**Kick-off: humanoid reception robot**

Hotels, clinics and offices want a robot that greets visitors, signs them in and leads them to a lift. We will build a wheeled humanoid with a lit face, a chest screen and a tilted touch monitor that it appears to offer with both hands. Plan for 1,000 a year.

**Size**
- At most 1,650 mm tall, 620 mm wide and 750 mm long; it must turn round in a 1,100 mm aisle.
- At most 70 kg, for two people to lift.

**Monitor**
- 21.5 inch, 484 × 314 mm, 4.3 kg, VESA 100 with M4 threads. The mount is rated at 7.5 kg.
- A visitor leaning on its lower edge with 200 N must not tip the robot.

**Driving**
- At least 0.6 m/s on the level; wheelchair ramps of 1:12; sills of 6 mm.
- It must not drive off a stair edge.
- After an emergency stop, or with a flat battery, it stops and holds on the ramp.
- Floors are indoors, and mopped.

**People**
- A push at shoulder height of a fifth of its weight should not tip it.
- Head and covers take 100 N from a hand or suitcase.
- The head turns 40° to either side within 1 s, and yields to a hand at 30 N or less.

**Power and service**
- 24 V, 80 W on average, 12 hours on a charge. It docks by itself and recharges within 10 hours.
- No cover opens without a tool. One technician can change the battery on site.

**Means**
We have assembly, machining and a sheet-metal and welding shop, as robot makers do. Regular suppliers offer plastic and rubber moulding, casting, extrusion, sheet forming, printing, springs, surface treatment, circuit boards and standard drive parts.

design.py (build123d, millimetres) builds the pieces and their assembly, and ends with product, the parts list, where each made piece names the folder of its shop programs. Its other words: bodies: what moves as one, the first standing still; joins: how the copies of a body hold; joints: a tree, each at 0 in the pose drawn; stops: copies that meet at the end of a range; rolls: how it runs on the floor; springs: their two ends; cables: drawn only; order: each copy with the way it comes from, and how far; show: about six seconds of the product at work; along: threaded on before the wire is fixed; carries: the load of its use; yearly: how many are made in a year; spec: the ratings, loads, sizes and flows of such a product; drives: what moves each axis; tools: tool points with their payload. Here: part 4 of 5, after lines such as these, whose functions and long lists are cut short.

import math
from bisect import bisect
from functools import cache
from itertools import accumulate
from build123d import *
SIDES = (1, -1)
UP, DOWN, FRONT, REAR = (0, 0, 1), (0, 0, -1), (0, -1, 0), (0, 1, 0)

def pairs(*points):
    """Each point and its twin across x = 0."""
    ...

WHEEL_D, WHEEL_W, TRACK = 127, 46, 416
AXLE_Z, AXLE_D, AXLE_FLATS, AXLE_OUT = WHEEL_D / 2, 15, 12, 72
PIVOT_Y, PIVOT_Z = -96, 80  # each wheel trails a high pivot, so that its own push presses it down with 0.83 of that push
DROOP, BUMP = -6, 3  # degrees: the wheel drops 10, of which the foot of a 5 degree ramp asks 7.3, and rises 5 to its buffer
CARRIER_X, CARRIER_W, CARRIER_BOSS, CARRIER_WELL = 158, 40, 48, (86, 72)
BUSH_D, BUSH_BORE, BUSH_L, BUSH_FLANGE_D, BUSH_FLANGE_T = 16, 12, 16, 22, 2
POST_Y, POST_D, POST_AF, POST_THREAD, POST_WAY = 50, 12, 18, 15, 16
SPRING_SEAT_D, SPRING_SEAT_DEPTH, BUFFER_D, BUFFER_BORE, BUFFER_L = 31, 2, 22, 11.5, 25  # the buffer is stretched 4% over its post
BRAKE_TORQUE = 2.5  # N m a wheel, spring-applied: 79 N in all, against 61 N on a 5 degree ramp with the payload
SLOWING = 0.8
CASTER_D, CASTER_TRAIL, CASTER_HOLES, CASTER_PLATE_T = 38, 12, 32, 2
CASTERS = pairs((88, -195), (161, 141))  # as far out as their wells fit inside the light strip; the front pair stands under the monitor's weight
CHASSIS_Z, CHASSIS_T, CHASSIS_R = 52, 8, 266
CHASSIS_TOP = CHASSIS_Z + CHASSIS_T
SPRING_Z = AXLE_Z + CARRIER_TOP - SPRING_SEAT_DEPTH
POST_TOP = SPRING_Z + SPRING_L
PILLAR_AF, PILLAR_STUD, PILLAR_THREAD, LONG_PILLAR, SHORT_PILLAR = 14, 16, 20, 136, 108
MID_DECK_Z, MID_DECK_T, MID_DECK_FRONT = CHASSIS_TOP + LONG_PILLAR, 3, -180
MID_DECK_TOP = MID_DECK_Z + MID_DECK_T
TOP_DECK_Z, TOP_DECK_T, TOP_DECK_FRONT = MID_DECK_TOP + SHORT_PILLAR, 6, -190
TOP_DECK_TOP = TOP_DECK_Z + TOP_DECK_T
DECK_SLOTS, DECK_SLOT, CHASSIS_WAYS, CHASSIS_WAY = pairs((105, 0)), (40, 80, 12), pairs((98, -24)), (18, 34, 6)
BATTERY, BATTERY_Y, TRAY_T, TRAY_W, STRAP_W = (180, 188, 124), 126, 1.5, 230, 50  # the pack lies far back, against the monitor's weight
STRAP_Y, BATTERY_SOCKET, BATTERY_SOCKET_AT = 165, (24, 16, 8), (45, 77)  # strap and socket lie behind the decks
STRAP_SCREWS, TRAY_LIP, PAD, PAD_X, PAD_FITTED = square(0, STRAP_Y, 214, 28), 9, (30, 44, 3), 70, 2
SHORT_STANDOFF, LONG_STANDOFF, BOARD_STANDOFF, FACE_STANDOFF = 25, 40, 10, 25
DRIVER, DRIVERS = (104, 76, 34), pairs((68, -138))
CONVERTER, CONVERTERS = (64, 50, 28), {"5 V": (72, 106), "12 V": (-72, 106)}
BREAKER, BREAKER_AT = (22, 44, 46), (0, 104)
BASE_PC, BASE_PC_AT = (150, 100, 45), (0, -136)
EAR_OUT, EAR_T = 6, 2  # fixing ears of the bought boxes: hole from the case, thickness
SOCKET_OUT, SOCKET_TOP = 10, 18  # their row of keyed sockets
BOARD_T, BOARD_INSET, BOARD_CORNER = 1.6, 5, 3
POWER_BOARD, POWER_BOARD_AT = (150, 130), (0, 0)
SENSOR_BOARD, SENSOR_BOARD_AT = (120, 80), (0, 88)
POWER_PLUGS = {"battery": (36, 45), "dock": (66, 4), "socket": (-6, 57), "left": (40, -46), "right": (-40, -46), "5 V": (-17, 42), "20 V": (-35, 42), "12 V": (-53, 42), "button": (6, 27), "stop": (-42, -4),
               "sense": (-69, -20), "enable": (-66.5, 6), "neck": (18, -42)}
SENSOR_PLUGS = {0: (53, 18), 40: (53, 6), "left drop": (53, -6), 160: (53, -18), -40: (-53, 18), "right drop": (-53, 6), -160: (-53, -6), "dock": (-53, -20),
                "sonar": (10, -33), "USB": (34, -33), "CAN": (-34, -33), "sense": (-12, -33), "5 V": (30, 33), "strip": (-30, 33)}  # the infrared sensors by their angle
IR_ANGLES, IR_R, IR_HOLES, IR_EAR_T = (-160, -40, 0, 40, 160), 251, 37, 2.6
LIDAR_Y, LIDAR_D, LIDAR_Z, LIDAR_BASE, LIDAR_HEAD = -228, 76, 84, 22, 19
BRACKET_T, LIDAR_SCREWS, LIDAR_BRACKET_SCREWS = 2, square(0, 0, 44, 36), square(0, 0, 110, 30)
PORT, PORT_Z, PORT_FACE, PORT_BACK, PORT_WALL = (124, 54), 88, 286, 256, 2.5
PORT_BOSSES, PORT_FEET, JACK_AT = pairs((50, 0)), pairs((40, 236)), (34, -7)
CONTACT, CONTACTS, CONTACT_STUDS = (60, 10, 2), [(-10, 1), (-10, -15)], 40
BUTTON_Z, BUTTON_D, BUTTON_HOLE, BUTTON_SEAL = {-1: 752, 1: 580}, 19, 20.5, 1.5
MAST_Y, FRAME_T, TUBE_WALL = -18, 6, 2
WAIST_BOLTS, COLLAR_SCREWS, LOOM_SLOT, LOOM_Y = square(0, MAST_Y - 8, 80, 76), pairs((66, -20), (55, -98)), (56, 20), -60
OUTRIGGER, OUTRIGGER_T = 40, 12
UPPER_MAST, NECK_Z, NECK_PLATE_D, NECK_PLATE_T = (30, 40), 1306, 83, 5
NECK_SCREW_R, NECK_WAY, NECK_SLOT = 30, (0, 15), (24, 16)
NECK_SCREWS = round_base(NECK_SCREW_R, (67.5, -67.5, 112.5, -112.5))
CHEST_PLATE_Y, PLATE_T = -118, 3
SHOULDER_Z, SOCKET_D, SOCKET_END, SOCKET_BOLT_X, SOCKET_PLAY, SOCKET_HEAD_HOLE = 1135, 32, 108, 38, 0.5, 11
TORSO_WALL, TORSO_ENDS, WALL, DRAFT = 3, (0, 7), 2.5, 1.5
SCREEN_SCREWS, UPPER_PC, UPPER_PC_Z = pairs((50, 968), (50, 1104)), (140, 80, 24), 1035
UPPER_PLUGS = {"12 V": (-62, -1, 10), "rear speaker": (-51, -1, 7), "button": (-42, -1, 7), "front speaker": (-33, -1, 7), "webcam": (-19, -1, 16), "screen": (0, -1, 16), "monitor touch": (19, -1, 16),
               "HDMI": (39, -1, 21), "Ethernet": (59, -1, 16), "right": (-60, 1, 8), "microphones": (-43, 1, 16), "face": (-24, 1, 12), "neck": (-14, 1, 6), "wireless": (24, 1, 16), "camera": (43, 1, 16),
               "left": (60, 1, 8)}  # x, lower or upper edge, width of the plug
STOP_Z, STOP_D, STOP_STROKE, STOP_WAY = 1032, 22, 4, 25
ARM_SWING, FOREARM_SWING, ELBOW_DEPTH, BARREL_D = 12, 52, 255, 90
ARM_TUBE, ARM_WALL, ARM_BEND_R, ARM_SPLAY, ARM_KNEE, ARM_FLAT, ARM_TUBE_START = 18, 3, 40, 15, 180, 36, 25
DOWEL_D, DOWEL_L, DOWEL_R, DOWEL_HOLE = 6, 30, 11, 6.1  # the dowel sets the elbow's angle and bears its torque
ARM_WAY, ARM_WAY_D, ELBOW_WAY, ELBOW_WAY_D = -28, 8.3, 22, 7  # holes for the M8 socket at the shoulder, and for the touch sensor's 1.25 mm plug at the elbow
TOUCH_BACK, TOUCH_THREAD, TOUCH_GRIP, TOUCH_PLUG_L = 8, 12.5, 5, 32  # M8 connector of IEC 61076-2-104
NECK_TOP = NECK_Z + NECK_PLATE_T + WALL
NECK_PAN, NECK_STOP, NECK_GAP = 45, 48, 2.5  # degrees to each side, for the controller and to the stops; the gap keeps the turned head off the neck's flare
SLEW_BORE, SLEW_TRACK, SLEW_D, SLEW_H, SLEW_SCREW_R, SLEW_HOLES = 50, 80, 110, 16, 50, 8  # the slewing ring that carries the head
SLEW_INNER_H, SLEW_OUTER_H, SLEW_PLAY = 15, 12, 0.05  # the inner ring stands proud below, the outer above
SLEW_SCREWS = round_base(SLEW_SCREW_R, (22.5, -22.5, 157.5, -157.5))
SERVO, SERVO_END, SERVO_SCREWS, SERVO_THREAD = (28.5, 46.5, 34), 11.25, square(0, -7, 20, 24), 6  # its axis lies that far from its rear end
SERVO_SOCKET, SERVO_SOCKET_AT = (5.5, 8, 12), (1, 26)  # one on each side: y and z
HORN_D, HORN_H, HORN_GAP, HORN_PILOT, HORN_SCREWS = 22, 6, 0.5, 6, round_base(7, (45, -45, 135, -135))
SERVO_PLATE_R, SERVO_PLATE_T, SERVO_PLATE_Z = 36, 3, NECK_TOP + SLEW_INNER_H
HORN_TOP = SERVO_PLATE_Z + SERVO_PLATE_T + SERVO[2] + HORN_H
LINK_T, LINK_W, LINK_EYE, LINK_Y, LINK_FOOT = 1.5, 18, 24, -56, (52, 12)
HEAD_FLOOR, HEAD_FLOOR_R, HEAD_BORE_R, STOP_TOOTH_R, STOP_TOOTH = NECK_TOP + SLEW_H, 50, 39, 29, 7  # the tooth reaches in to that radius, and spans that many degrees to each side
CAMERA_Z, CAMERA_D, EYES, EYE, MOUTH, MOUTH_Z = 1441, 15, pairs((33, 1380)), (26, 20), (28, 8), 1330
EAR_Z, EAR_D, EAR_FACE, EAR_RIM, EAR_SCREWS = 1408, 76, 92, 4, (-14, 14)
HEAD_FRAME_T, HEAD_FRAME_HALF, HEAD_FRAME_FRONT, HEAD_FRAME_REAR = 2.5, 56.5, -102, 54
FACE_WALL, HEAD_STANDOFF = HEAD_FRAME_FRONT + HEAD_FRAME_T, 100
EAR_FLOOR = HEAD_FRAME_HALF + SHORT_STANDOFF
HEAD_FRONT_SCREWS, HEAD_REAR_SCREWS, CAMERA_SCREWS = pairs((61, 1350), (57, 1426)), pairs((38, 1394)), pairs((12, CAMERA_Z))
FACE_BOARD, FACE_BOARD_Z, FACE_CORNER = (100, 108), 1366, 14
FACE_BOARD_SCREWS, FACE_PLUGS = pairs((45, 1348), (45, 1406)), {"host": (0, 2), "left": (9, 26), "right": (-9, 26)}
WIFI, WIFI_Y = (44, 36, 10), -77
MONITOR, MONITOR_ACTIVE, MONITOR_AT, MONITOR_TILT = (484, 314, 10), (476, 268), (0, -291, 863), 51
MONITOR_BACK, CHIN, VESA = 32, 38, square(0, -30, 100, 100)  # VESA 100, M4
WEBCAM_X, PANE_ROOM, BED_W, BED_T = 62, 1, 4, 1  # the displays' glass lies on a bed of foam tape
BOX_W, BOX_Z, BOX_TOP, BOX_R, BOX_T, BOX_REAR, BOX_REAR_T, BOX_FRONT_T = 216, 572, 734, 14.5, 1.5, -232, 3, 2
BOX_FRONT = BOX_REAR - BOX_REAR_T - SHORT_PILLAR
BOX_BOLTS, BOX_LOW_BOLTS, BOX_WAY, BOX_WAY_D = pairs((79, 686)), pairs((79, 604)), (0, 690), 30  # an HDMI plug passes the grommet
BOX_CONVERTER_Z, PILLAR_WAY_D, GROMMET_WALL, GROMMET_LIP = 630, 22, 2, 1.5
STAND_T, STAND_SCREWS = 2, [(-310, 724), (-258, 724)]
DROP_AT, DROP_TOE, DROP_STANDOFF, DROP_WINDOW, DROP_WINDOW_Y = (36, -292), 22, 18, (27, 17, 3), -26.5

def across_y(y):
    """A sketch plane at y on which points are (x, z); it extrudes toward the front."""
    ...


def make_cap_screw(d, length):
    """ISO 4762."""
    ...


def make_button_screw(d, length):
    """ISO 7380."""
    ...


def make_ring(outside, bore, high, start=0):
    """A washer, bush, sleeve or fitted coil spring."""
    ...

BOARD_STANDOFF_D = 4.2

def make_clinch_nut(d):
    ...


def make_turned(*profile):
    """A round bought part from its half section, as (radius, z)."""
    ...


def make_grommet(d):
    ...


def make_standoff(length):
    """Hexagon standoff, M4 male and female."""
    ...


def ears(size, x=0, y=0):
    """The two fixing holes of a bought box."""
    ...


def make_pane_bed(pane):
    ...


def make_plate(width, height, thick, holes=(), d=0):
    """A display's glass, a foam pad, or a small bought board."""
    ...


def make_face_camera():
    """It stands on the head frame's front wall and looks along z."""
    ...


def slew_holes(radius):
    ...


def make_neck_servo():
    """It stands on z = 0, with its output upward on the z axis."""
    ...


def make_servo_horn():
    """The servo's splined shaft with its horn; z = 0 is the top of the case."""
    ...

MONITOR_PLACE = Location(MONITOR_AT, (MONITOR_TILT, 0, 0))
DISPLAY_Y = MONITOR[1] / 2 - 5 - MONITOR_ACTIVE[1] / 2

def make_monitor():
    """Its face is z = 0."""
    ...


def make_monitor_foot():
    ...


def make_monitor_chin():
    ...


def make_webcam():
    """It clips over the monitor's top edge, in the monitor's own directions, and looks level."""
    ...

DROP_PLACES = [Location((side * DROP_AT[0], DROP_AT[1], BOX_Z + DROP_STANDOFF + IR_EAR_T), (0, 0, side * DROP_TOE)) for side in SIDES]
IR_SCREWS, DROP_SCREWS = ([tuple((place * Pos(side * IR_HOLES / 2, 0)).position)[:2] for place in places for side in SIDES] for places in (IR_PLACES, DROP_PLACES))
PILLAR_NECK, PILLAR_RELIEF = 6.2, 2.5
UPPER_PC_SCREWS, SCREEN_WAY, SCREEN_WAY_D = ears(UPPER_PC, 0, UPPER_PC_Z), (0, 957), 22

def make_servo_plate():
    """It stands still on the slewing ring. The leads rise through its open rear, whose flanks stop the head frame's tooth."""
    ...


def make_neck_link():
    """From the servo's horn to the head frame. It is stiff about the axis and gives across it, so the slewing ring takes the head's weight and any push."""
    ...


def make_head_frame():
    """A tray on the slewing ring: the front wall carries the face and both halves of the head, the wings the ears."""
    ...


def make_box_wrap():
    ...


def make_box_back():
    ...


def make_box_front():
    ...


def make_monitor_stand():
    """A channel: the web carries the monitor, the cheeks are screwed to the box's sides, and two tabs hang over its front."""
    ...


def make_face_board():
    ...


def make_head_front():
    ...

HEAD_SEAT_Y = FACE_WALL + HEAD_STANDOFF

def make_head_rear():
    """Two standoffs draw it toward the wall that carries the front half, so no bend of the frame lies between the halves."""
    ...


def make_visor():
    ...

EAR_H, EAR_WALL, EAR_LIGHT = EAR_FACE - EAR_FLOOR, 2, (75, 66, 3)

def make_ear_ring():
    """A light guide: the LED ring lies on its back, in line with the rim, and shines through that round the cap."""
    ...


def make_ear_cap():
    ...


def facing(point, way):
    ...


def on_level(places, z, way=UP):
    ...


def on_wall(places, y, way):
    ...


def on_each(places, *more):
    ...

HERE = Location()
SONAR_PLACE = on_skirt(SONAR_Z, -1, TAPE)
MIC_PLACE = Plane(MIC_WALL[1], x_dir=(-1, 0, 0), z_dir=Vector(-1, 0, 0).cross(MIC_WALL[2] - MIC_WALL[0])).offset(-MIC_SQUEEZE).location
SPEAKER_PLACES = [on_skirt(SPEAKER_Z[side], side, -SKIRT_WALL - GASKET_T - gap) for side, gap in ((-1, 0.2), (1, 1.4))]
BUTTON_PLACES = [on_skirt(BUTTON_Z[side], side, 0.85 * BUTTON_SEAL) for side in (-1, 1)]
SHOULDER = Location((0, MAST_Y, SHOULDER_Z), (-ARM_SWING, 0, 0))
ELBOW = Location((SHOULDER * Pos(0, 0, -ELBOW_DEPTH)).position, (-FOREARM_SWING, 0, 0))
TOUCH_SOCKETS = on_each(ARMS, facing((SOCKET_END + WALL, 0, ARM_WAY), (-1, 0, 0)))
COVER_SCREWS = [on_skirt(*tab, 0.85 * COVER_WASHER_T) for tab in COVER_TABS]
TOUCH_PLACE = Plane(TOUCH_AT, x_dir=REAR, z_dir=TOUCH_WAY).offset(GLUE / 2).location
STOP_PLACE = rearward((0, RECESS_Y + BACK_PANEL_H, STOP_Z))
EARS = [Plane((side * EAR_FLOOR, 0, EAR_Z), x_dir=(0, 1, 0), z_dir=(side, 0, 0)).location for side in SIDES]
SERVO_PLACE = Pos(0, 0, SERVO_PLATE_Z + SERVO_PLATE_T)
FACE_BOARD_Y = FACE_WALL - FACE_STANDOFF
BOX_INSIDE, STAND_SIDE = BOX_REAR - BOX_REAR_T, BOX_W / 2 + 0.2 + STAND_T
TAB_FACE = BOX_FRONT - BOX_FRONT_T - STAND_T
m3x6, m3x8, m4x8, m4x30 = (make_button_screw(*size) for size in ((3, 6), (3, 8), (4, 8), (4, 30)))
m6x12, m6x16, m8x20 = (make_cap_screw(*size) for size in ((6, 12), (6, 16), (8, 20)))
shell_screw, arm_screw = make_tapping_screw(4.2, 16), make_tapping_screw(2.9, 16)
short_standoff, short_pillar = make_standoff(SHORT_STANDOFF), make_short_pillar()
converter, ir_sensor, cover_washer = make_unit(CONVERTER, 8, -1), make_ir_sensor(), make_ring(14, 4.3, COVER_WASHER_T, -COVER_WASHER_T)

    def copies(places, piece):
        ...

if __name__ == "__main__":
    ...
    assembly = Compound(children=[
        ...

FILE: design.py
        Pos(0, 0, SERVO_PLATE_Z) * make_servo_plate(),  # Servo plate-1
        SERVO_PLACE * make_neck_servo(),  # Neck servo-1
        SERVO_PLACE * Pos(0, 0, SERVO[2]) * make_servo_horn(),  # Servo horn-1
        *copies(on_level(SERVO_SCREWS, SERVO_PLATE_Z, DOWN), m3x8),  # Servo screw
        *copies(on_level(NECK_SCREWS, SERVO_PLATE_Z + SERVO_PLATE_T), make_cap_screw(4, 25)),  # Neck screw
        HERE * make_head_frame(),  # Head frame-1
        HERE * make_neck_link(),  # Neck link-1
        *copies(on_level(SLEW_SCREWS[:2], HEAD_FLOOR + HEAD_FRAME_T + LINK_T) + on_level(SLEW_SCREWS[2:], HEAD_FLOOR + HEAD_FRAME_T), make_button_screw(4, 12)),  # Head frame screw
        *copies(on_level(HORN_SCREWS, HORN_TOP + LINK_T), m3x6),  # Horn screw
        *copies(on_wall(HEAD_REAR_SCREWS, HEAD_FRAME_FRONT, FRONT) + on_each(EARS, *on_level([(x, 0) for x in EAR_SCREWS], -SHORT_STANDOFF - HEAD_FRAME_T, DOWN)), make_clinch_nut(4)),  # Head nut
        *copies(on_wall(FACE_BOARD_SCREWS, FACE_WALL, FRONT), make_ring(BOARD_STANDOFF_D, 3, FACE_STANDOFF)),  # Face standoff
        across_y(FACE_BOARD_Y).location * Pos(0, FACE_BOARD_Z) * make_face_board(),  # Face board-1
        *copies(on_wall(FACE_BOARD_SCREWS, FACE_BOARD_Y - BOARD_T, FRONT), m3x6),  # Face screw
        *copies(on_wall(CAMERA_SCREWS, FACE_WALL, REAR), m3x8),  # Camera screw
        across_y(HEAD_FRAME_FRONT).location * Pos(0, CAMERA_Z) * make_face_camera(),  # Face camera-1
        Pos(0, WIFI_Y, HEAD_FLOOR + HEAD_FRAME_T) * make_plate(*WIFI),  # Wireless unit-1
        *copies(on_each(EARS, *on_level([(x, 0) for x in EAR_SCREWS], -SHORT_STANDOFF)), short_standoff),  # Ear standoff
        *copies(EARS, make_ear_ring()),  # Ear ring
        *copies(on_each(EARS, *on_level([(x, 0) for x in EAR_SCREWS], EAR_WALL)), m4x8),  # Ear screw
        *copies(EARS, make_ring(*EAR_LIGHT, -EAR_LIGHT[2])),  # Ear light
        *copies(EARS, make_ear_cap()),  # Ear cap
        HERE * make_head_front(),  # Head front-1
        *copies(on_wall(HEAD_FRONT_SCREWS, FACE_WALL, REAR), shell_screw),  # Head front screw
        HERE * make_visor(),  # Visor-1
        *copies(on_wall(HEAD_REAR_SCREWS, FACE_WALL, REAR), make_standoff(HEAD_STANDOFF)),  # Head standoff
        HERE * make_head_rear(),  # Head rear-1
        *copies(on_wall(HEAD_REAR_SCREWS, HEAD_SEAT_Y + WALL, REAR), m4x8),  # Head rear screw
        HERE * make_box_wrap(),  # Box wrap-1
        across_y(BOX_REAR).location * make_box_back(),  # Box back-1

        *copies(on_wall([SCREEN_WAY], CHEST_PLATE_Y, REAR), make_grommet(SCREEN_WAY_D)),  # Grommet
        *copies(on_wall([BOX_WAY], BOX_REAR, FRONT), make_grommet(BOX_WAY_D)),  # Box grommet
        *copies([facing((side * (BOX_W / 2 - BOX_T), *at), (-side, 0, 0)) for side in SIDES for at in STAND_SCREWS], make_clinch_nut(5)),  # Box nut
        *copies(on_level(pairs((82, BOX_FRONT + 14), (82, BOX_REAR - 16)), BOX_Z), make_turned((0, 0), (10, 0), (8.4, -4), (0, -4))),  # Box foot
        *copies(on_level(DROP_SCREWS, BOX_Z), make_ring(BOARD_STANDOFF_D, 3, DROP_STANDOFF)),  # Drop standoff
        *copies(DROP_PLACES, ir_sensor),  # Drop sensor
        *copies(on_level(DROP_SCREWS, BOX_Z + DROP_STANDOFF + IR_EAR_T), m3x8),  # Drop screw
        *copies(on_wall(BOX_LOW_BOLTS, BOX_INSIDE, FRONT), m8x20),  # Box screw
        across_y(BOX_INSIDE).location * Pos(0, BOX_CONVERTER_Z) * Rot(0, 0, 180) * converter,  # Converter 20 V-1
        *copies(on_wall(ears(CONVERTER, 0, BOX_CONVERTER_Z), BOX_INSIDE - EAR_T, FRONT), m3x6),  # Converter screw
        across_y(BOX_FRONT).location * make_box_front(),  # Box front-1
        HERE * make_monitor_stand(),  # Monitor stand-1
        MONITOR_PLACE * make_monitor(),  # Monitor-1
        MONITOR_PLACE * Pos(0, DISPLAY_Y, -2) * make_plate(*MONITOR_ACTIVE, 2),  # Monitor glass-1
        MONITOR_PLACE * Pos(0, DISPLAY_Y, -2) * make_pane_bed(MONITOR_ACTIVE),  # Monitor glass bed-1
        MONITOR_PLACE * Pos(0, -MONITOR[1] / 2) * make_monitor_chin(),  # Monitor chin-1
        *copies(on_each([MONITOR_PLACE], *[Pos(x, -MONITOR[1] / 2, -MONITOR[2]) for x, in pairs((212,))]), make_monitor_foot()),  # Monitor foot
        MONITOR_PLACE * Pos(WEBCAM_X, MONITOR[1] / 2) * make_webcam(),  # Webcam-1
        *copies(on_each([MONITOR_PLACE], *on_level(VESA, -MONITOR_BACK - STAND_T, DOWN)), make_button_screw(4, 10)),  # Monitor screw
        *copies(on_wall(BOX_BOLTS, TAB_FACE, FRONT), make_ring(20, 8.4, 1.5)),  # Stand washer
        *copies(on_wall(BOX_BOLTS, TAB_FACE - 1.5, FRONT), make_button_screw(8, 20)),  # Stand bolt
        *copies([facing((side * STAND_SIDE, *at), (side, 0, 0)) for side in SIDES for at in STAND_SCREWS], make_button_screw(5, 8)),  # Stand screw
    ])


# ---------------------------------------------------------------- the product
def some(name, *numbers):
    return [f"{name}-{n}" for n in numbers]


def every(name, count=1):
    return some(name, *range(1, count + 1))


def made(material, finish, *names, **more):
    return {name: {"folder": name.lower().replace(" ", "_"), "material": material, "finish": finish, **more} for name in names}


def standard(bought, *names, **more):
    return {name: {"bought": bought, **more} for name in names}


def unit(bought, **parts):
    """The parts of one bought unit: name=(finish, material, grams, threads...)."""
    return {name.replace("_", " "): {"bought": bought, "finish": finish, "material": material, "grams": grams, **({"threads": list(threads)} if threads else {})} for name, (finish, material, grams, *threads) in parts.items()}


def thread(male, d, pitch, start, end):
    return {"male": male, "d": d, "pitch": pitch, "from": list(start), "to": list(end)}


def standoff(length, *names):
    threads = [thread(True, 4, 0.7, (0, 0, 0), (0, 0, -6)), thread(False, 4, 0.7, (0, 0, length), (0, 0, length - 14))]
    return standard(f"hexagon standoff M4x{length}, male and female", *names, finish="brass", material="brass", grams=round(length / 3), threads=threads)


def pillar_threads(length):
    return [thread(False, 8, 1.25, (0, 0, 0), (0, 0, PILLAR_THREAD)), thread(True, 8, 1.25, (0, 0, length + PILLAR_RELIEF), (0, 0, length + PILLAR_STUD))]


WHITE, GREY, SILVER, BLACK, FRAME = "#f4f2ec plastic", "#6f6a66 plastic", "#989694 paint", "black paint", "dark grey paint"
STEEL, DARK = "mild steel S235", "#141414 plastic"
PIECES = {
    **made(STEEL, FRAME, "Chassis plate", "Pivot cheek", "Middle deck", "Top deck", "Mast foot", "Lower mast", "Outrigger", "Waist plate", "Waist flange", "Upper mast", "Chest strut", "Chest plate", "Back plate", "Neck plate", "Shoulder socket",
           "Side stay", "Rear stay", "Front stay"),
    **made(STEEL, FRAME, "Outrigger plate", threads=[thread(False, 8, 1.25, (*at, 0), (*at, OUTRIGGER_T)) for at in BOX_BOLTS + BOX_LOW_BOLTS]),
    **made(STEEL, "zinc steel", "Axle cap"),
    **made("structural steel S355", "zinc steel", "Arm tube", "Forearm frame"),
    **made("steel DC01", "zinc steel", "Battery tray", "Battery strap", "Lidar bracket", "Port bracket", "Head frame", "Neck link"),
    **made("steel DC01", "#f4f2ec paint", "Slot floor"),
    **made("steel DC01", BLACK, "Box wrap", "Box back", "Box front", "Monitor stand"),
    **made("free-cutting steel 11SMnPb30", "zinc steel", "Long pillar", threads=pillar_threads(LONG_PILLAR)),
    **made("free-cutting steel 11SMnPb30", "zinc steel", "Short pillar", threads=pillar_threads(SHORT_PILLAR)),
    **made("stainless steel 303", "stainless steel", "Post", "Pivot sleeve"),
    **made("aluminium 6061-T6", "aluminium", "Wheel carrier", "Retainer", "Elbow spacer"),
    **made("aluminium 5052-H32", "aluminium", "Servo plate"),
    **made("spring steel", "blackened steel", "Spring"),
    **made("brass C260", "brass", "Charge contact"),
    **made("ABS", WHITE, "Base ring", "Skirt front", "Skirt rear", "Side panel left", "Side panel right", "Skirt lug", "Nose lug", "Port housing", "Torso front", "Torso rear", "Back handle",
           "Upper arm inner", "Upper arm outer", "Forearm inner", "Forearm outer", "Head front", "Head rear", "Ear cap"),
    **made("ABS", GREY, "Chest panel", "Back panel"),
    **made("ABS", "#54484a plastic", "Front trim left", "Front trim right", "Rear trim left", "Rear trim right"),
    **made("ABS", "#a9a6a2 plastic", "Arm inlay", "Touch pad"),
    **made("ABS", SILVER, "Waist collar", "Neck cover"),
    **made("ABS", DARK, "Sonar bezel"),
    **made("PC", "#0c0a0a plastic", "Visor"),
    **made("PC", "#3828ff plastic", "Ear ring"),
    **made("foam", "black foam", "Speaker gasket"),
    **made("FR4", "green", "Power board", "Sensor board"),
    **made("FR4", "black", "Face board"),
    **unit(f"brushless hub motor 24 V 100 W, 5 inch, with spring-applied brake of {BRAKE_TORQUE} N m, sealed to IP54, 6002-2RS bearings, Hall sensors and 1024-line encoder",
           Hub_brake=("zinc steel", "steel", 240), Hub_brake_lining=("dark grey plastic", "bakelite", 15),
           Hub_axle=("steel", "steel", 130), Hub_stator=("blackened steel", "steel", 430), Hub_winding=("copper", "copper", 65), Hub_encoder_board=("green plastic", "FR4", 8),
           Hub_bearing_inner_ring=("steel", "steel", 10), Hub_bearing_outer_ring=("steel", "steel", 20), Hub_magnet_ring=("steel", "steel", 105), Hub_encoder_disc=("blackened steel", "steel", 6),
           Hub_rim=("black paint", "aluminium", 290), Hub_cover=("black paint", "aluminium", 80), Tyre=("black rubber", "rubber", 190)),
    **unit("swivel caster 1.5 inch, ball race, polyurethane tread, 30 kg", Caster_plate=("zinc steel", "steel", 45), Caster_fork=("zinc steel", "steel", 35), Caster_wheel=("dark grey plastic", "TPU", 22)),
    **unit("lidar 16 m with brushless motor, 5 V 2.5 W, 10 Hz", Lidar_base=(DARK, "ABS", 120, *[thread(False, 3, 0.5, (*at, 0), (*at, 6)) for at in LIDAR_SCREWS]), Lidar_head=(DARK, "PC", 70)),
    **unit(f"slewing ring bearing {SLEW_BORE}x{SLEW_D}x{SLEW_H}, aluminium with dry polymer liners, 120 N m tilting moment", Slewing_inner_ring=("aluminium", "aluminium", 90),
           Slewing_outer_ring=("aluminium", "aluminium", 110, *[thread(False, 4, 0.7, (*at, SLEW_H), (*at, SLEW_H - SLEW_OUTER_H)) for at in slew_holes(SLEW_SCREW_R)])),
    **unit("brushless bus servo 24 V, 1.5 N m rated, 4.4 N m at 2.3 A, 70 rpm, with steel gears, driver, torque limit, absolute encoder and RS-485",
           Neck_servo=("black paint", "aluminium", 92, *[thread(False, 3, 0.5, (*at, 0), (*at, SERVO_THREAD)) for at in SERVO_SCREWS]),
           Servo_horn=("aluminium", "aluminium", 8, *[thread(False, 3, 0.5, (*at, HORN_H), (*at, HORN_GAP)) for at in HORN_SCREWS])),
    **unit("infrared distance sensor 5 V", Infrared_sensor=(DARK, "ABS", 5)),
    **unit("infrared distance sensor 5 V, 0.2 to 1.5 m", Drop_sensor=(DARK, "ABS", 5)),
    **unit("infrared dock beacon receiver with two eyes, 3.3 V", Dock_receiver=(DARK, "ABS", 5)),
    **unit("ultrasonic sensor 5 V 40 kHz", Sonar=("dark grey paint", "aluminium", 9)),
    **unit("lithium battery pack 24 V 50 Ah with protection board and thermistor", Battery=("#2a4f9a plastic", "ABS", 7500)),
    **unit("self-adhesive foam pad 30x44x3", Battery_pad=("black foam", "foam", 0.6)),
    **unit(f"servo driver for hub motor, 24 V 15 A, 30 A peak, CAN, with 24 V 5 mA enable input, brake output and brake resistor; slows by {SLOWING} m/s2", Motor_driver=("black paint", "aluminium", 300)),
    **unit("DC converter 24 V to 12 V 120 W", Converter_12_V=("aluminium", "aluminium", 190)),
    **unit("DC converter 24 V to 5 V 25 W", Converter_5_V=("aluminium", "aluminium", 150)),
    **unit("DC converter 24 V to 20 V 90 W", Converter_20_V=("aluminium", "aluminium", 190)),
    **unit("circuit breaker 32 V DC 25 A, push to reset", Breaker=(DARK, "PBT", 60)),
    **unit("fanless computer 12 V 15 W, 4 GB, 32 GB", Base_computer=("black paint", "aluminium", 800)),
    **unit("Android computer 12 V 6 W, 2 GB, 8 GB, with amplifier", Upper_computer=("aluminium", "aluminium", 240)),
    **unit("8 inch touch screen 800 x 1280, 5 V 2 W", Chest_screen=(DARK, "ABS", 220, *[thread(False, 3, 0.5, (x, CHEST_PLATE_Y, z), (x, CHEST_PLATE_Y - 8, z)) for x, z in SCREEN_SCREWS]),
           Chest_glass=("#1c2350 plastic", "glass", 45), Chest_glass_bed=("black foam", "foam", 1)),
    **unit("21.5 inch touch monitor 1920 x 1080, 20 V 30 W, VESA 100", Monitor=(DARK, "ABS", 3600, *[thread(False, 4, 0.7, (*at, -MONITOR_BACK), (*at, 10 - MONITOR_BACK)) for at in VESA]),
           Monitor_glass=("#8ccbee plastic", "glass", 640), Monitor_glass_bed=("black foam", "foam", 2), Monitor_chin=("#a8a598 paint", "ABS", 70), Monitor_foot=("#9a6a55 plastic", "rubber", 1)),
    **unit("clip-on USB camera 5 V", Webcam=(DARK, "ABS", 60)),
    **unit("USB camera module 5 V", Face_camera=(DARK, "ABS", 20, *[thread(False, 3, 0.5, (x, 0, 0), (x, 0, 7)) for x, _ in CAMERA_SCREWS])),
    **unit("USB wireless module 5 V", Wireless_unit=(DARK, "ABS", 18)),
    **unit("six-microphone array with self-adhesive foam gasket, USB 5 V", Microphone_array=("green plastic", "FR4", 4), Microphone_gasket=("black foam", "foam", 0.5)),
    **unit("capacitive touch sensor 5 V", Touch_sensor=("green plastic", "FR4", 3)),
    **unit("loudspeaker 72 mm 4 ohm 5 W", Speaker=("blackened steel", "steel", 110)),
    **unit("flexible LED strip, blue, 5 V 7 W, self-adhesive", Light_strip=("#2420ff plastic", "silicone", 75)),
    **unit("LED ring 75 mm, blue, 5 V 0.3 W", Ear_light=("#3828ff plastic", "FR4", 5)),
    **unit("lit latching push button 19 mm, 24 V 2 A", Power_button=("stainless steel", "stainless steel", 20, thread(True, BUTTON_D, 1, (0, 0, 0), (0, 0, -14)))),
    **unit("rubber sealing washer 19x24x1.5", Button_seal=("black rubber", "rubber", 0.3)),
    **unit("rubber grommet for a 22 hole in 3 mm plate", Grommet=("black rubber", "rubber", 1.5)),
    **unit("rubber grommet for a 30 hole in 3 mm plate", Box_grommet=("black rubber", "rubber", 2)),
    **{f"{place} edging": {"bought": f"rubber edge channel for {plate:g} mm plate", "finish": "black rubber", "material": "rubber", "grams": grams}
       for place, plate, grams in (("Chassis", CHASSIS_T, 1), ("Middle deck", MID_DECK_T, 2), ("Top deck", TOP_DECK_T, 3), ("Waist", 2 * FRAME_T, 3), ("Neck", NECK_TOP - NECK_Z, 1))},
    **unit("steel-backed rubber washer 4.3x14x2", Cover_washer=("white rubber", "rubber", 1)),
    **standard("steel-backed rubber washer 4.3x14x2, black", "Panel washer", finish="black rubber", material="rubber", grams=1),
    **unit("M8 panel connector, 3 poles, rear mount, with a 1.25 mm header at its back", Touch_socket=("brass", "brass", 5, thread(True, 8, 1, (0, 0, 0), (0, 0, TOUCH_THREAD)))),
    **unit("M8 cable connector, 3 poles, moulded on its lead", Touch_plug=(DARK, "TPU", 6, thread(False, 8, 1, (0, 0, 0), (0, 0, TOUCH_GRIP)))),
    **unit("panel nut M19x1", Button_nut=("brass", "brass", 3, thread(False, BUTTON_D, 1, (0, 0, 0), (0, 0, 3)))),
    **unit("emergency stop switch 22 mm, latching, twist to release, 2 NC, 24 V 3 A", Stop_switch=("yellow plastic", "PA6", 25, thread(True, STOP_D, 1.5, (0, 0, 0), (0, 0, -12))), Stop_button=("red plastic", "PA6", 12)),
    **unit("panel nut M22x1.5", Stop_nut=(DARK, "PA6", 2, thread(False, STOP_D, 1.5, (0, 0, 0), (0, 0, 4)))),
    **unit(f"sintered bronze flanged bush {BUSH_BORE}x{BUSH_D}x{BUSH_L}", Bush=("bronze", "sintered bronze", 12)),
    **unit(f"hollow rubber buffer {BUFFER_D}x{BUFFER_BORE}x{BUFFER_L}, 60 Shore A", Buffer=("black rubber", "rubber", 8)),
    **unit("thick washer DIN 7349 6.4x17x3", Post_washer=("zinc steel", "steel", 4.6)),
    **unit("washer 8.4x20x1.5", Stand_washer=("stainless steel", "stainless steel", 3)),
    # Machine screws, standoffs and pillars go in with medium thread-locker. Those that touch ABS or PC, which it would crack, have a nylon patch on the thread instead.
    **standoff(SHORT_STANDOFF, "Ring standoff", "Back standoff", "Ear standoff"),
    **standoff(LONG_STANDOFF, "Slot standoff"),
    **standoff(HEAD_STANDOFF, "Head standoff"),
    **standard("ISO7380 M3x6", "Infrared screw", "Lidar screw", "Board screw", "Face screw", "Unit screw", "Computer screw", "Converter screw", "Horn screw"),
    **standard("ISO7380 M3x8", "Screen screw", "Camera screw", "Drop screw", "Servo screw"),
    **standard("ISO7380 M4x8", "Caster screw", "Bracket screw", "Panel screw", "Strap screw", "Slot screw", "Ring screw", "Collar screw", "Ear screw", "Head rear screw"),
    **standard("ISO7380 M4x10", "Monitor screw"),
    **standard("ISO7380 M4x12", "Cover screw", "Head frame screw"),
    **standard("ISO7380 M4x16", "Lug screw"),
    **standard("ISO7380 M4x30", "Back screw"),
    **standard("ISO7380 M5x8", "Stand screw"),
    **standard("ISO7380 M8x20", "Stand bolt", finish="stainless steel"),
    **standard("ISO4762 M4x25", "Neck screw"),
    **standard("ISO4762 M6x12", "Foot screw", "Waist screw"),
    **standard("ISO4762 M6x16", "Post screw", "Retainer screw"),
    **standard("ISO4762 M6x20", "Axle screw"),
    **standard("ISO4762 M6x25", "Shoulder screw"),
    **standard("ISO4762 M8x20", "Pillar screw", "Box screw"),
    **standard("ISO4762 M8x45", "Elbow screw"),
    **standard("ISO4762 M8x75", "Pivot screw"),
    **standard("TAPPING 4.2x16", "Nose screw", "Port screw", "Torso screw", "Head front screw"),
    **standard(f"ISO2338 {DOWEL_D}x{DOWEL_L}", "Elbow dowel"),
    **standard("TAPPING 2.9x16", "Upper arm screw", "Forearm screw"),
    **standard("ISO4032 M3", "Contact nut"),
    **standard("ISO7040 M8", "Pillar nut", "Elbow nut", "Pivot nut"),
    **standard("ISO4035 M8x1", "Socket nut", "Touch nut"),
    **standard("CLINCH M4", "Head nut", "Cover nut"),
    **standard("CLINCH M5", "Box nut"),
    **standard(f"STANDOFF M3x{BOARD_STANDOFF}", "Board standoff"),
    **standard(f"STANDOFF M3x{FACE_STANDOFF}", "Face standoff"),
    **standard(f"STANDOFF M3x{DROP_STANDOFF}", "Drop standoff"),
    **standard("STUD M3x12", "Contact stud"),
    **standard("JACK 5.5x2.1", "Charge socket"),
    **standard("FOOT 20x4", "Box foot"),
}

HANDS = ((1, "left", 1), (2, "right", -1))  # copy number, name, side


def two(name, k):
    return some(name, 2 * k - 1, 2 * k)


def four(name, k):
    return some(name, *range(4 * k - 3, 4 * k + 1))


def hub_fixed(k):
    return [f"Hub axle-{k}", f"Hub stator-{k}", f"Hub brake-{k}", f"Hub encoder board-{k}", *two("Hub winding", k), *two("Hub bearing inner ring", k)]


def hub_turning(k):
    return [f"Hub rim-{k}", f"Hub cover-{k}", f"Hub magnet ring-{k}", f"Hub encoder disc-{k}", f"Hub brake lining-{k}", f"Tyre-{k}", *two("Hub bearing outer ring", k)]


BODIES, JOINTS, STOPS, SPRINGS, DRIVES = {"frame": ["Chassis plate-1"], "lidar head": ["Lidar head-1"], "stop button": ["Stop button-1"]}, [], [], [], []
for k, hand, side in HANDS:
    BODIES[f"{hand} carrier"] = [f"Wheel carrier-{k}", f"Axle cap-{k}", *two("Bush", k), *four("Axle screw", k), *hub_fixed(k)]
    BODIES[f"{hand} wheel"] = hub_turning(k)
    JOINTS += [{"name": f"{hand} suspension", "type": "hinge", "on": "frame", "moves": f"{hand} carrier", "at": [side * CARRIER_X, PIVOT_Y, PIVOT_Z], "axis": [1, 0, 0], "range": [DROOP, BUMP], "holds_by": "load"},
               {"name": f"{hand} wheel", "type": "hinge", "on": f"{hand} carrier", "moves": f"{hand} wheel", "at": [side * TRACK / 2, 0, AXLE_Z], "axis": [1, 0, 0]}]
    STOPS += [{"joint": f"{hand} suspension", "at": at, "between": [f"Wheel carrier-{k}", f"{stop}-{k}"]} for at, stop in ((DROOP, "Post"), (BUMP, "Buffer"))]
    SPRINGS.append({"copy": f"Spring-{k}", "from": ["frame", [side * CARRIER_X, POST_Y, POST_TOP]], "to": [f"{hand} carrier", [side * CARRIER_X, POST_Y, SPRING_Z]]})
    DRIVES.append({"joint": f"{hand} wheel", "by": [f"Hub stator-{k}", f"Hub magnet ring-{k}"], "rated": 3.5, "peak": 10, "speed": 630, "brake": True})
for k, (x, y) in enumerate(CASTERS, 1):
    BODIES |= {f"caster fork {k}": [f"Caster fork-{k}"], f"caster wheel {k}": [f"Caster wheel-{k}"]}
    JOINTS += [{"name": f"swivel {k}", "type": "hinge", "on": "frame", "moves": f"caster fork {k}", "at": [x, y, CHASSIS_Z - 7], "axis": UP},
               {"name": f"caster {k}", "type": "hinge", "on": f"caster fork {k}", "moves": f"caster wheel {k}", "at": [x, y + CASTER_TRAIL, CASTER_D / 2], "axis": [1, 0, 0]}]
JOINTS += [{"name": "lidar", "type": "hinge", "on": "frame", "moves": "lidar head", "at": [0, LIDAR_Y, LIDAR_Z + LIDAR_BASE], "axis": UP},
           {"name": "stop", "type": "slide", "on": "frame", "moves": "stop button", "at": STOP_PLACE.position, "axis": FRONT, "range": [0, STOP_STROKE], "holds_by": ["Stop switch-1", "Stop button-1"]}]
STOPS += [{"joint": "stop", "at": at, "between": ["Stop button-1", "Stop switch-1"]} for at in (0, STOP_STROKE)]
DRIVES.append({"joint": "lidar", "by": ["Lidar base-1", "Lidar head-1"], "rated": 0.01, "peak": 0.02, "speed": 3600, "brake": False})
# The head turns toward whoever is speaking. The arms stay set: the forearms lie under the monitor's sides.
BODIES["head"] = ["Head frame-1", "Slewing outer ring-1", "Servo horn-1", "Neck link-1", "Face board-1", "Face camera-1", "Wireless unit-1", "Head front-1", "Visor-1", "Head rear-1", *every("Head nut", 6),
                  *[copy for name in ("Head frame screw", "Horn screw", "Face standoff", "Face screw", "Ear standoff", "Ear screw", "Head front screw") for copy in every(name, 4)],
                  *[copy for name in ("Camera screw", "Ear ring", "Ear light", "Ear cap", "Head standoff", "Head rear screw") for copy in every(name, 2)]]
JOINTS.append({"name": "neck", "type": "hinge", "on": "frame", "moves": "head", "at": [0, 0, NECK_TOP + SLEW_H / 2], "axis": UP, "range": [-NECK_PAN, NECK_PAN]})
DRIVES.append({"joint": "neck", "by": ["Neck servo-1", "Servo horn-1"], "rated": 1, "peak": 2, "speed": 120, "brake": False})  # the servo's torque limit is set to this peak, so it yields to a visitor's hand


def joined(how, first, others):
    return [[first, other, how] for other in others]


JOINS = [
    *joined("weld", "Lower mast-1", ["Mast foot-1", "Waist plate-1", "Outrigger-1", "Rear stay-1", *every("Side stay", 2)]), *joined("weld", "Outrigger plate-1", ["Outrigger-1", "Front stay-1"]),  # MIG fillets in a jig
    *joined("weld", "Upper mast-1", ["Waist flange-1", "Neck plate-1", "Back plate-1", *every("Chest strut", 2), *every("Shoulder socket", 2)]),
    *joined("weld", "Chest plate-1", every("Chest strut", 2)), ["Box wrap-1", "Box back-1", "weld"], *joined("weld", "Chassis plate-1", every("Pivot cheek", 4)),
    # The bushes are s7 and the dowels m6 in a reamed bore, and studs, standoffs and nuts clinch themselves; all are drawn at the size of their holes
    *[join for k, _, _ in HANDS for join in joined("press", f"Wheel carrier-{k}", two("Bush", k)) + joined("press", f"Post-{k}", [f"Buffer-{k}"]) + joined("press", f"Charge contact-{k}", two("Contact stud", k))],
    *joined("press", "Middle deck-1", four("Board standoff", 1)), *joined("press", "Top deck-1", four("Board standoff", 2)), *joined("press", "Rear stay-1", every("Cover nut", 2)),
    ["Front stay-1", "Cover nut-3", "press"], *[[f"Elbow spacer-{k}", f"Elbow dowel-{k}", "press"] for k, _, _ in HANDS],
    *joined("press", "Head frame-1", every("Head nut", 6) + every("Face standoff", 4)), *joined("press", "Box wrap-1", every("Box nut", 4) + every("Drop standoff", 4)),
    *[join for _, hand, _ in HANDS for join in joined("glue", f"Side panel {hand}-1", [f"Front trim {hand}-1", f"Rear trim {hand}-1"])],
    ["Port housing-1", "Dock receiver-1", "glue"], ["Chest panel-1", "Microphone gasket-1", "glue"],
    *joined("glue", "Skirt front-1", [*every("Skirt lug", 2), *every("Nose lug", 2), "Sonar bezel-1", "Speaker gasket-1"]), ["Skirt rear-1", "Speaker gasket-2", "glue"], *joined("glue", "Battery strap-1", every("Battery pad", 2)),
    *[[f"{first}-{k}", f"{second}-{k}", "glue"] for k, _, _ in HANDS for first, second in (("Speaker gasket", "Speaker"), ("Upper arm outer", "Arm inlay"), ("Forearm outer", "Touch pad"),
                                                                                        ("Forearm outer", "Touch sensor"), ("Ear ring", "Ear light"), ("Ear ring", "Ear cap"))],
    ["Sonar bezel-1", "Sonar-1", "glue"], ["Base ring-1", "Light strip-1", "glue"], ["Head front-1", "Visor-1", "glue"], ["Head frame-1", "Wireless unit-1", "glue"],
    *joined("glue", "Box wrap-1", every("Box foot", 4)), ["Monitor-1", "Webcam-1", "clamp"],
]


def put(names, way=None, travel=40):
    names = [names if names[0] == "@" or names[-1].isdigit() else f"{names}-1"] if isinstance(names, str) else names
    return {"put": names, **({"from": list(way), "travel": travel} if way else {})}


def group(name, steps, way, travel):
    return [{"group": name, "steps": steps}, put(f"@{name}", way, travel)]


def outward(place):
    return tuple(round(v, 4) for v in place.z_axis.direction)


def inward(place):
    return tuple(-v for v in outward(place))


def drive_steps(k, hand, side):
    out, inside = (side, 0, 0), (-side, 0, 0)
    drive = [put(f"Wheel carrier-{k}"), *map(put, two("Bush", k), (out, inside)), put(f"Pivot sleeve-{k}", out, 60), put(hub_fixed(k) + hub_turning(k), DOWN, 110),
             put(f"Axle cap-{k}", DOWN), put(four("Axle screw", k), DOWN)]
    return [*group(f"{hand} drive", drive, UP, 190), put(f"Pivot screw-{k}", out, 90), put(f"Pivot nut-{k}", inside, 25)]


def panel_steps(k, hand, side):
    out = (side, 0, 0)
    return [*group(f"{hand} panel", [put(f"Side panel {hand}"), put([f"Front trim {hand}-1", f"Rear trim {hand}-1"], out)], out, 170), put(two("Panel washer", k), REAR), put(two("Panel screw", k), REAR)]


def arm_steps(k, hand, side):
    out, inside = (side, 0, 0), (-side, 0, 0)
    forearm = [put(f"Forearm outer-{k}"), put([f"Touch sensor-{k}", f"Forearm frame-{k}"], inside, 60), put(f"Forearm inner-{k}", inside, 80),
               put(four("Forearm screw", k), inside, 50), put(f"Touch pad-{k}", out)]
    inner = [put(f"Upper arm inner-{k}"), put(f"Touch socket-{k}", out, 100), put(f"Touch nut-{k}", inside)]
    # The torso's lead is drawn out through the shoulder's hole and plugged on before the arm slides home.
    return group(f"{hand} arm", [put(f"Arm tube-{k}"), *group(f"{hand} barrel", inner, inside, 260), *group(f"{hand} spacer", [put(f"Elbow spacer-{k}"), put(f"Elbow dowel-{k}", out)], inside, 50),
                                 *group(f"{hand} forearm", forearm, inside, 60), put(f"Elbow screw-{k}", inside, 70),
                                 put(f"Elbow nut-{k}", out), put(f"Upper arm outer-{k}", out, 100), put(four("Upper arm screw", k), inside, 45), put(f"Arm inlay-{k}", out), put(f"Touch plug-{k}", inside)], out, 220)


def ear_steps(k, side):
    out = (side, 0, 0)
    return [put(two("Ear standoff", k), out), *group(f"ear {k}", [put(f"Ear ring-{k}"), put(f"Ear light-{k}", (-side, 0, 0))], out, 40), put(two("Ear screw", k), out), put(f"Ear cap-{k}", out)]


def skirt_fittings(k):
    return [put(f"Speaker gasket-{k}", inward(SPEAKER_PLACES[k - 1])), put(f"Speaker-{k}", inward(SPEAKER_PLACES[k - 1])),
            put(f"Button seal-{k}", outward(BUTTON_PLACES[k - 1])), put(f"Power button-{k}", outward(BUTTON_PLACES[k - 1])), put(f"Button nut-{k}", inward(BUTTON_PLACES[k - 1]))]


def cover_screws(*numbers):
    return [put(f"{name}-{k}", outward(COVER_SCREWS[k - 1])) for k in numbers for name in ("Cover washer", "Cover screw")]


def cover_nuts(*numbers):
    return [put(f"Cover nut-{k}", inward(COVER_SCREWS[k - 1]), 10) for k in numbers]


SHOULDER_BOLT_WAY = outward(SHOULDER * facing((0, 0, 0), REAR))
ORDER = [
    put("Chassis plate"), put(every("Pivot cheek", 4), UP), put(every("Chassis edging", 2), UP),
    *[put([f"Caster plate-{k}", f"Caster fork-{k}", f"Caster wheel-{k}"], DOWN) for k in range(1, 5)], put(every("Caster screw", 16), DOWN, 60),
    put(every("Post", 2), UP), put(every("Post washer", 2), DOWN), put(every("Post screw", 2), DOWN),
    *[step for k, hand, side in HANDS for step in drive_steps(k, hand, side)],
    put(every("Buffer", 2), UP, 80), put(every("Spring", 2), UP, 80), put(every("Retainer", 2), UP, 70), put(every("Retainer screw", 2), UP),
    put(every("Infrared sensor", 5), DOWN), put(every("Infrared screw", 10), DOWN),
    put("Battery tray", UP),
    *group("lidar", [put("Lidar bracket"), put(["Lidar base-1", "Lidar head-1"], UP), put(every("Lidar screw", 4), DOWN)], UP, 40), put(four("Bracket screw", 1), UP, 80),
    put(every("Slot standoff", 4), UP), put("Slot floor", UP, 60), put(every("Slot screw", 4), UP),
    put(every("Long pillar", 4), UP, 130), put(every("Pillar screw", 4), DOWN),
    *group("middle deck", [put("Middle deck"), put(every("Middle deck edging", 2), UP), put(four("Board standoff", 1), DOWN), put("Power board", UP), put(four("Board screw", 1), UP),
                           put([*every("Motor driver", 2), "Converter 12 V-1", "Converter 5 V-1", "Breaker-1"], UP), put(every("Unit screw", 10), UP, 60)], UP, 40),
    put(four("Short pillar", 1), UP, 60),
    *group("top deck", [put("Top deck"), put(every("Top deck edging", 2), UP), put(four("Board standoff", 2), DOWN), put(["Sensor board-1", "Base computer-1"], UP), put(four("Board screw", 2) + some("Unit screw", 11, 12), UP, 60)], UP, 40),
    put(every("Pillar nut", 4), UP, 60),
    *group("lower frame", [put("Mast foot"), put("Lower mast", UP), put("Outrigger", FRONT), put("Outrigger plate", FRONT), put("Waist plate", UP),
                           *group("rear stay", [put("Rear stay"), *cover_nuts(1, 2)], REAR, 40), *group("front stay", [put("Front stay"), *cover_nuts(3)], FRONT, 40),
                           *[put(f"Side stay-{k}", (side, 0, 0)) for k, _, side in HANDS]], UP, 60), put(every("Foot screw", 4), UP, 60),
    put("Waist collar", UP, 80), put(every("Collar screw", 4), UP),
    *group("upper frame", [put("Waist flange"), put("Upper mast", UP), put("Shoulder socket-1", (1, 0, 0)), put("Shoulder socket-2", (-1, 0, 0)), put(every("Chest strut", 2), FRONT),
                           put("Chest plate", FRONT), put("Back plate", REAR), put("Neck plate", UP)], UP, 40), put(every("Waist screw", 4), UP), put("Waist edging", UP),
    put("Grommet", FRONT), put(["Chest screen-1", "Chest glass-1", "Chest glass bed-1"], FRONT), put(every("Screen screw", 4), REAR), put("Upper computer", (1, 0, 0), 200), put(every("Computer screw", 2), REAR),
    put("Torso front", FRONT, 240), *group("chest panel", [put("Chest panel"), put(["Microphone array-1", "Microphone gasket-1"], outward(MIC_PLACE))], FRONT, 240),
    put(every("Torso screw", 10), REAR),
    put(every("Back standoff", 6), REAR), put("Torso rear", REAR, 200),
    *group("back panel", [put("Back panel"), put(["Stop switch-1", "Stop button-1"], REAR, 60), put("Stop nut", FRONT, 50)], REAR, 70), put(every("Back screw", 4), REAR, 60),
    *group("skirt front", [put("Skirt front"), put("Sonar bezel", outward(SONAR_PLACE)), put("Sonar", inward(SONAR_PLACE)), *skirt_fittings(1), put(every("Skirt lug", 2) + every("Nose lug", 2), REAR, 60)], FRONT, 330),
    put(every("Lug screw", 4), UP), put(every("Nose screw", 2), DOWN), *cover_screws(3),
    put(every("Ring standoff", 6), DOWN), *group("base ring", [put("Base ring"), put("Light strip", DOWN)], DOWN, 70), put(every("Ring screw", 6), DOWN),
    *[step for k, hand, side in HANDS for step in panel_steps(k, hand, side)],
    put(four("Short pillar", 2), FRONT, 140),
    *group("box", [put("Box wrap"), put("Box back", REAR), put("Box grommet", REAR), put(two("Box nut", 1), (-1, 0, 0)), put(two("Box nut", 2), (1, 0, 0)), put(every("Box foot", 4), DOWN),
                   put(every("Drop standoff", 4), DOWN), put(every("Drop sensor", 2), UP), put(every("Drop screw", 4), UP)], FRONT, 40),
    put(every("Box screw", 2) + some("Short pillar", 9, 10), FRONT, 140), put("Converter 20 V", FRONT, 140), put(every("Converter screw", 2), FRONT, 140), put("Box front", FRONT),
    *group("monitor", [put(["Monitor-1", "Monitor glass-1", "Monitor glass bed-1", "Monitor chin-1", *every("Monitor foot", 2)]), put("Monitor stand", inward(MONITOR_PLACE)), put(every("Monitor screw", 4), inward(MONITOR_PLACE)),
                       put("Webcam", outward(MONITOR_PLACE * facing((0, 0, 0), REAR)))], FRONT, 160),
    put(every("Stand washer", 2), FRONT), put(every("Stand bolt", 2), FRONT), put(two("Stand screw", 1), (1, 0, 0)), put(two("Stand screw", 2), (-1, 0, 0)),
    *[step for k, hand, side in HANDS for step in arm_steps(k, hand, side)],
    put(every("Shoulder screw", 2), SHOULDER_BOLT_WAY, 130), put("Back handle", REAR, 70), put(some("Back screw", 5, 6), REAR, 70),
    put("Neck cover", UP, 120), put("Neck edging", UP), put(["Slewing inner ring-1", "Slewing outer ring-1"], UP),
    *group("neck servo", [put(["Neck servo-1", "Servo horn-1"]), put("Servo plate", DOWN), put(every("Servo screw", 4), DOWN)], UP, 40), put(every("Neck screw", 4), UP, 60),
    *group("head frame", [put("Head frame"), put(two("Head nut", 1), FRONT), put(two("Head nut", 2), (-1, 0, 0), 20), put(two("Head nut", 3), (1, 0, 0), 20), put(every("Face standoff", 4), REAR),
                          put(["Face board-1", "Face camera-1"], FRONT), put(every("Face screw", 4), FRONT), put(every("Camera screw", 2), REAR), put("Wireless unit", UP, 130)], UP, 70),
    put(two("Head frame screw", 2), UP, 130), put("Neck link", UP, 130), put(two("Head frame screw", 1) + every("Horn screw", 4), UP, 130),
    *[step for k, _, side in HANDS for step in ear_steps(k, side)],
    put("Head front", FRONT, 160), put(every("Head front screw", 4), REAR), put("Visor", FRONT),
    put(every("Head standoff", 2), REAR), put("Head rear", REAR, 100), put(every("Head rear screw", 2), REAR, 100),
    # What service needs comes last, so it comes off first: the rear half by two screws, then port and battery. Nothing opens without a tool.
    {"put": ["Battery-1"], "path": [[0, 0, TRAY_LIP - 0.5], [0, 260, 0]]}, *group("strap", [put("Battery strap"), put(every("Battery pad", 2), DOWN)], UP, 140), put(every("Strap screw", 4), UP, 20),
    *group("charge port", [put("Port housing"), *[step for k in (1, 2) for step in group(f"contact {k}", [put(f"Charge contact-{k}"), put(two("Contact stud", k), REAR)], REAR, 30)], put(every("Contact nut", 4), FRONT),
                           put("Charge socket", REAR), put("Socket nut", FRONT), put("Dock receiver", FRONT), put("Port bracket", FRONT), put(every("Port screw", 2), FRONT)], UP, 40),
    put(some("Bracket screw", 5, 6), UP, 80),
    *group("skirt rear", [put("Skirt rear"), *skirt_fittings(2)], REAR, 300), *cover_screws(1, 2),
]

# ---------------------------------------------------------------- cables
def lead(d, colour, *corners, start="frame", in_head=0):
    """A cable along straight runs, with bends of 3.2 diameters' radius at the corners. in_head: so many of its last corners turn with the head."""
    corners = [Vector(*at) for at in corners]
    ways = [(b - a).normalized() for a, b in zip(corners, corners[1:])]
    points = [(corners[0], ways[0])]
    for at, before, after in zip(corners[1:], ways, ways[1:]):
        reach = 3.2 * d * math.tan(math.radians(before.get_angle(after)) / 2)
        points += [(at - before * reach, before), (at + after * reach, after)]
    points.append((corners[-1], ways[-1]))
    bodies = ["head" if k > len(points) - 2 * in_head else "frame" if k else start for k in range(len(points))]
    return {"d": d, "finish": f"{colour} rubber", "through": [[on, [round(v, 1) for v in at], [round(v, 3) for v in way]] for on, (at, way) in zip(bodies, points)]}


def twin(*corners, **more):
    """A red and a black core side by side."""
    return [lead(1.4, colour, *(Vector(*at) + Vector(0.5, 0.5, 0.5) * side for at in corners), **more) for colour, side in zip(("red", "black"), SIDES)]


def rise(at, z):
    """Straight up or down from a plug to the level z."""
    return [at, (*at[:2], z)]


def drop(at, z):
    return rise(at, z)[::-1]


def lane(x, y, *levels):
    return [(x, y, z) for z in levels]


def mirrored(side, *points):
    return [(side * x, y, z) for x, y, z in points]


def power_plug(name, x=0):
    return (POWER_BOARD_AT[0] + POWER_PLUGS[name][0] + x, POWER_BOARD_AT[1] + POWER_PLUGS[name][1], MID_DECK_Z + BOARD_STANDOFF + BOARD_T)


def sensor_plug(name):
    return (SENSOR_BOARD_AT[0] + SENSOR_PLUGS[name][0], SENSOR_BOARD_AT[1] + SENSOR_PLUGS[name][1], TOP_DECK_Z + BOARD_STANDOFF + BOARD_T)


def face_plug(name):
    return (FACE_PLUGS[name][0], FACE_BOARD_Y, FACE_BOARD_Z + FACE_PLUGS[name][1])


def driver_plug(side, x):
    return (side * (DRIVERS[0][0] + x), DRIVERS[0][1] + (DRIVER[1] + SOCKET_OUT) / 2, MID_DECK_TOP + SOCKET_TOP)


def converter_plug(name, x):
    return (CONVERTERS[name][0] + x, CONVERTERS[name][1] - (CONVERTER[1] + SOCKET_OUT) / 2, MID_DECK_TOP + SOCKET_TOP)


def base_plug(x):
    return (x, BASE_PC_AT[1] + (BASE_PC[1] + SOCKET_OUT) / 2, TOP_DECK_TOP + SOCKET_TOP)


def upper_plug(name):
    x, edge, _ = UPPER_PLUGS[name]
    return (x, CHEST_PLATE_Y + PLATE_T + SOCKET_TOP - 6, UPPER_PC_Z + edge * (UPPER_PC[1] / 2 + SOCKET_OUT))


def box_plug(x):
    return (x, BOX_INSIDE - SOCKET_TOP + 3, BOX_CONVERTER_Z + CONVERTER[1] / 2 + SOCKET_OUT)


def within(place, *points):
    return [tuple((place * Pos(*at)).position) for at in points]


def through_waist(x, plug):
    """Down from the upper computer, past the chest strut and through the waist's slot."""
    return [*rise(upper_plug(plug), 905), *lane(x, LOOM_Y, 858, 800)]


def to_head(plug, x, high):
    """Up from the upper computer, over the shoulders, and behind mast and servo through the neck. Above the servo it bows freely toward the face, and sways as the head turns."""
    plug_x = UPPER_PLUGS[plug][0]
    return [*rise(upper_plug(plug), 1140), (plug_x, -50, 1186), (plug_x, 10, 1186), *lane(x, NECK_LANE, 1225, high)]


def to_servo(side):
    """Beside the mast and over the back plate, then through the neck to the servo's socket on that side."""
    x, (y, z) = (SERVO[0] + SERVO_SOCKET[0]) / 2, SERVO_SOCKET_AT
    socket = within(SERVO_PLACE, (x, NECK_LANE, 6), (x, NECK_LANE, z), (x, y + SERVO_SOCKET[1] / 2, z))
    return mirrored(side, (33, -48, 1192), (30, NECK_LANE + 8, 1192), (20, NECK_LANE + 8, 1226), *lane(8, NECK_LANE, 1270, 1322), *socket)


def to_monitor(x):
    return [(x, -264, 730), *within(MONITOR_PLACE, (x, 52, -MONITOR_BACK - 28), (x, 52, -MONITOR_BACK))]


def infrared_lead(angle, place):
    """Under the chassis, clear of wheels, casters and standoffs, then up through both decks."""
    runs = {0: [(30, -205), (50, -110)], 40: [(150, -135)], 160: [(76, 60)]}
    side, k = -1 if angle < 0 else 1, list(runs).index(abs(angle))
    way_x, way_y, low, high = side * CHASSIS_WAYS[0][0], -36 + 6 * k, 37, 368 - 7 * k
    start = within(place, (0, 6.5, low - CHASSIS_Z), (0, 20, low - CHASSIS_Z))
    return lead(2.5, "grey", *start, *mirrored(side, *[(*at, low) for at in runs[abs(angle)]]), *lane(way_x, way_y, low, high), *drop(sensor_plug(angle), high))


def drop_lead(hand, side, place):
    """Up in front of the box's converter, through the grommet, and down beside the mast."""
    x, z = {"left": (3, WAY_Z - 9.5), "right": (-9, WAY_Z - 2)}[hand]
    start = within(place, (0, 6.5, -12), (0, 18, -12))
    return lead(2.5, "grey", *start, (*start[1][:2], z - 20), (x, -268, z), (x, -150, z), *mirrored(side, (42, -130, z), *lane(60, -84, z, 416)), *drop(sensor_plug(f"{hand} drop"), 416))


def shoulder_lead(hand, side):
    """It lies in a loop inside the torso, long enough to bring its plug 80 out of the shoulder's hole."""
    plug, behind = within(TOUCH_SOCKETS[0], *[(0, 0, TOUCH_THREAD - TOUCH_GRIP + TOUCH_PLUG_L + more) for more in (0, 12)])
    return lead(2, "grey", *rise(upper_plug(hand), 1110), *mirrored(side, *lane(60, -74, 1110, 1040), (*behind[:2], 1040), behind, plug))


def touch_lead(side):
    """From the socket in the shoulder's barrel to the sensor."""
    upper = within(SHOULDER, (SOCKET_END + WALL + TOUCH_BACK, 0, ARM_WAY), (165, 0, ARM_WAY), (200, 13, -45), (238, 13, -ARM_KNEE), (243, ELBOW_WAY, -215), (243, ELBOW_WAY, -ELBOW_DEPTH), (209, ELBOW_WAY, -ELBOW_DEPTH))
    return lead(2, "grey", *mirrored(side, *upper, *within(ELBOW, (209, 18, -30), (226, 18, -52)), *within(ELBOW * TOUCH_PLACE, (18, 0, 2), (8, 0, 2))))


def ear_lead(hand, side):
    (x, y, z), low = face_plug(hand), EAR_Z - (EAR_LIGHT[0] + EAR_LIGHT[1]) / 4
    return twin((x, y, z), (x, -85, z), *mirrored(side, (68, -34, low), (68, 0, low), (EAR_FLOOR - EAR_LIGHT[2], 0, low)), in_head=5)


BATTERY_POLES = [(BATTERY_SOCKET_AT[0] + x, BATTERY_Y + BATTERY_SOCKET_AT[1], CHASSIS_TOP + TRAY_T + BATTERY[2] + BATTERY_SOCKET[2]) for x in (-3.6, 3.6)]
NECK_LANE = NECK_WAY[1] + 1
BREAKER_TOP, STUD_Y, JACK_Z = MID_DECK_TOP + BREAKER[2], PORT_FACE + CONTACT[2] - 12, PORT_Z + JACK_AT[1]
WAY_Z, WEBCAM_BACK = BOX_WAY[1], within(MONITOR_PLACE * Pos(WEBCAM_X, MONITOR[1] / 2, -MONITOR[2] / 2) * Rot(-MONITOR_TILT, 0, 0), (0, 12, 36), (0, 23, 36), (14, 20, -20))
FRONT_SPEAKER, REAR_SPEAKER = (within(place, (0, 0, -28), (0, 0, -48)) for place in SPEAKER_PLACES)
FRONT_BUTTON, REAR_BUTTON = (within(place, (0, 0, -26), (0, 0, -46)) for place in BUTTON_PLACES)
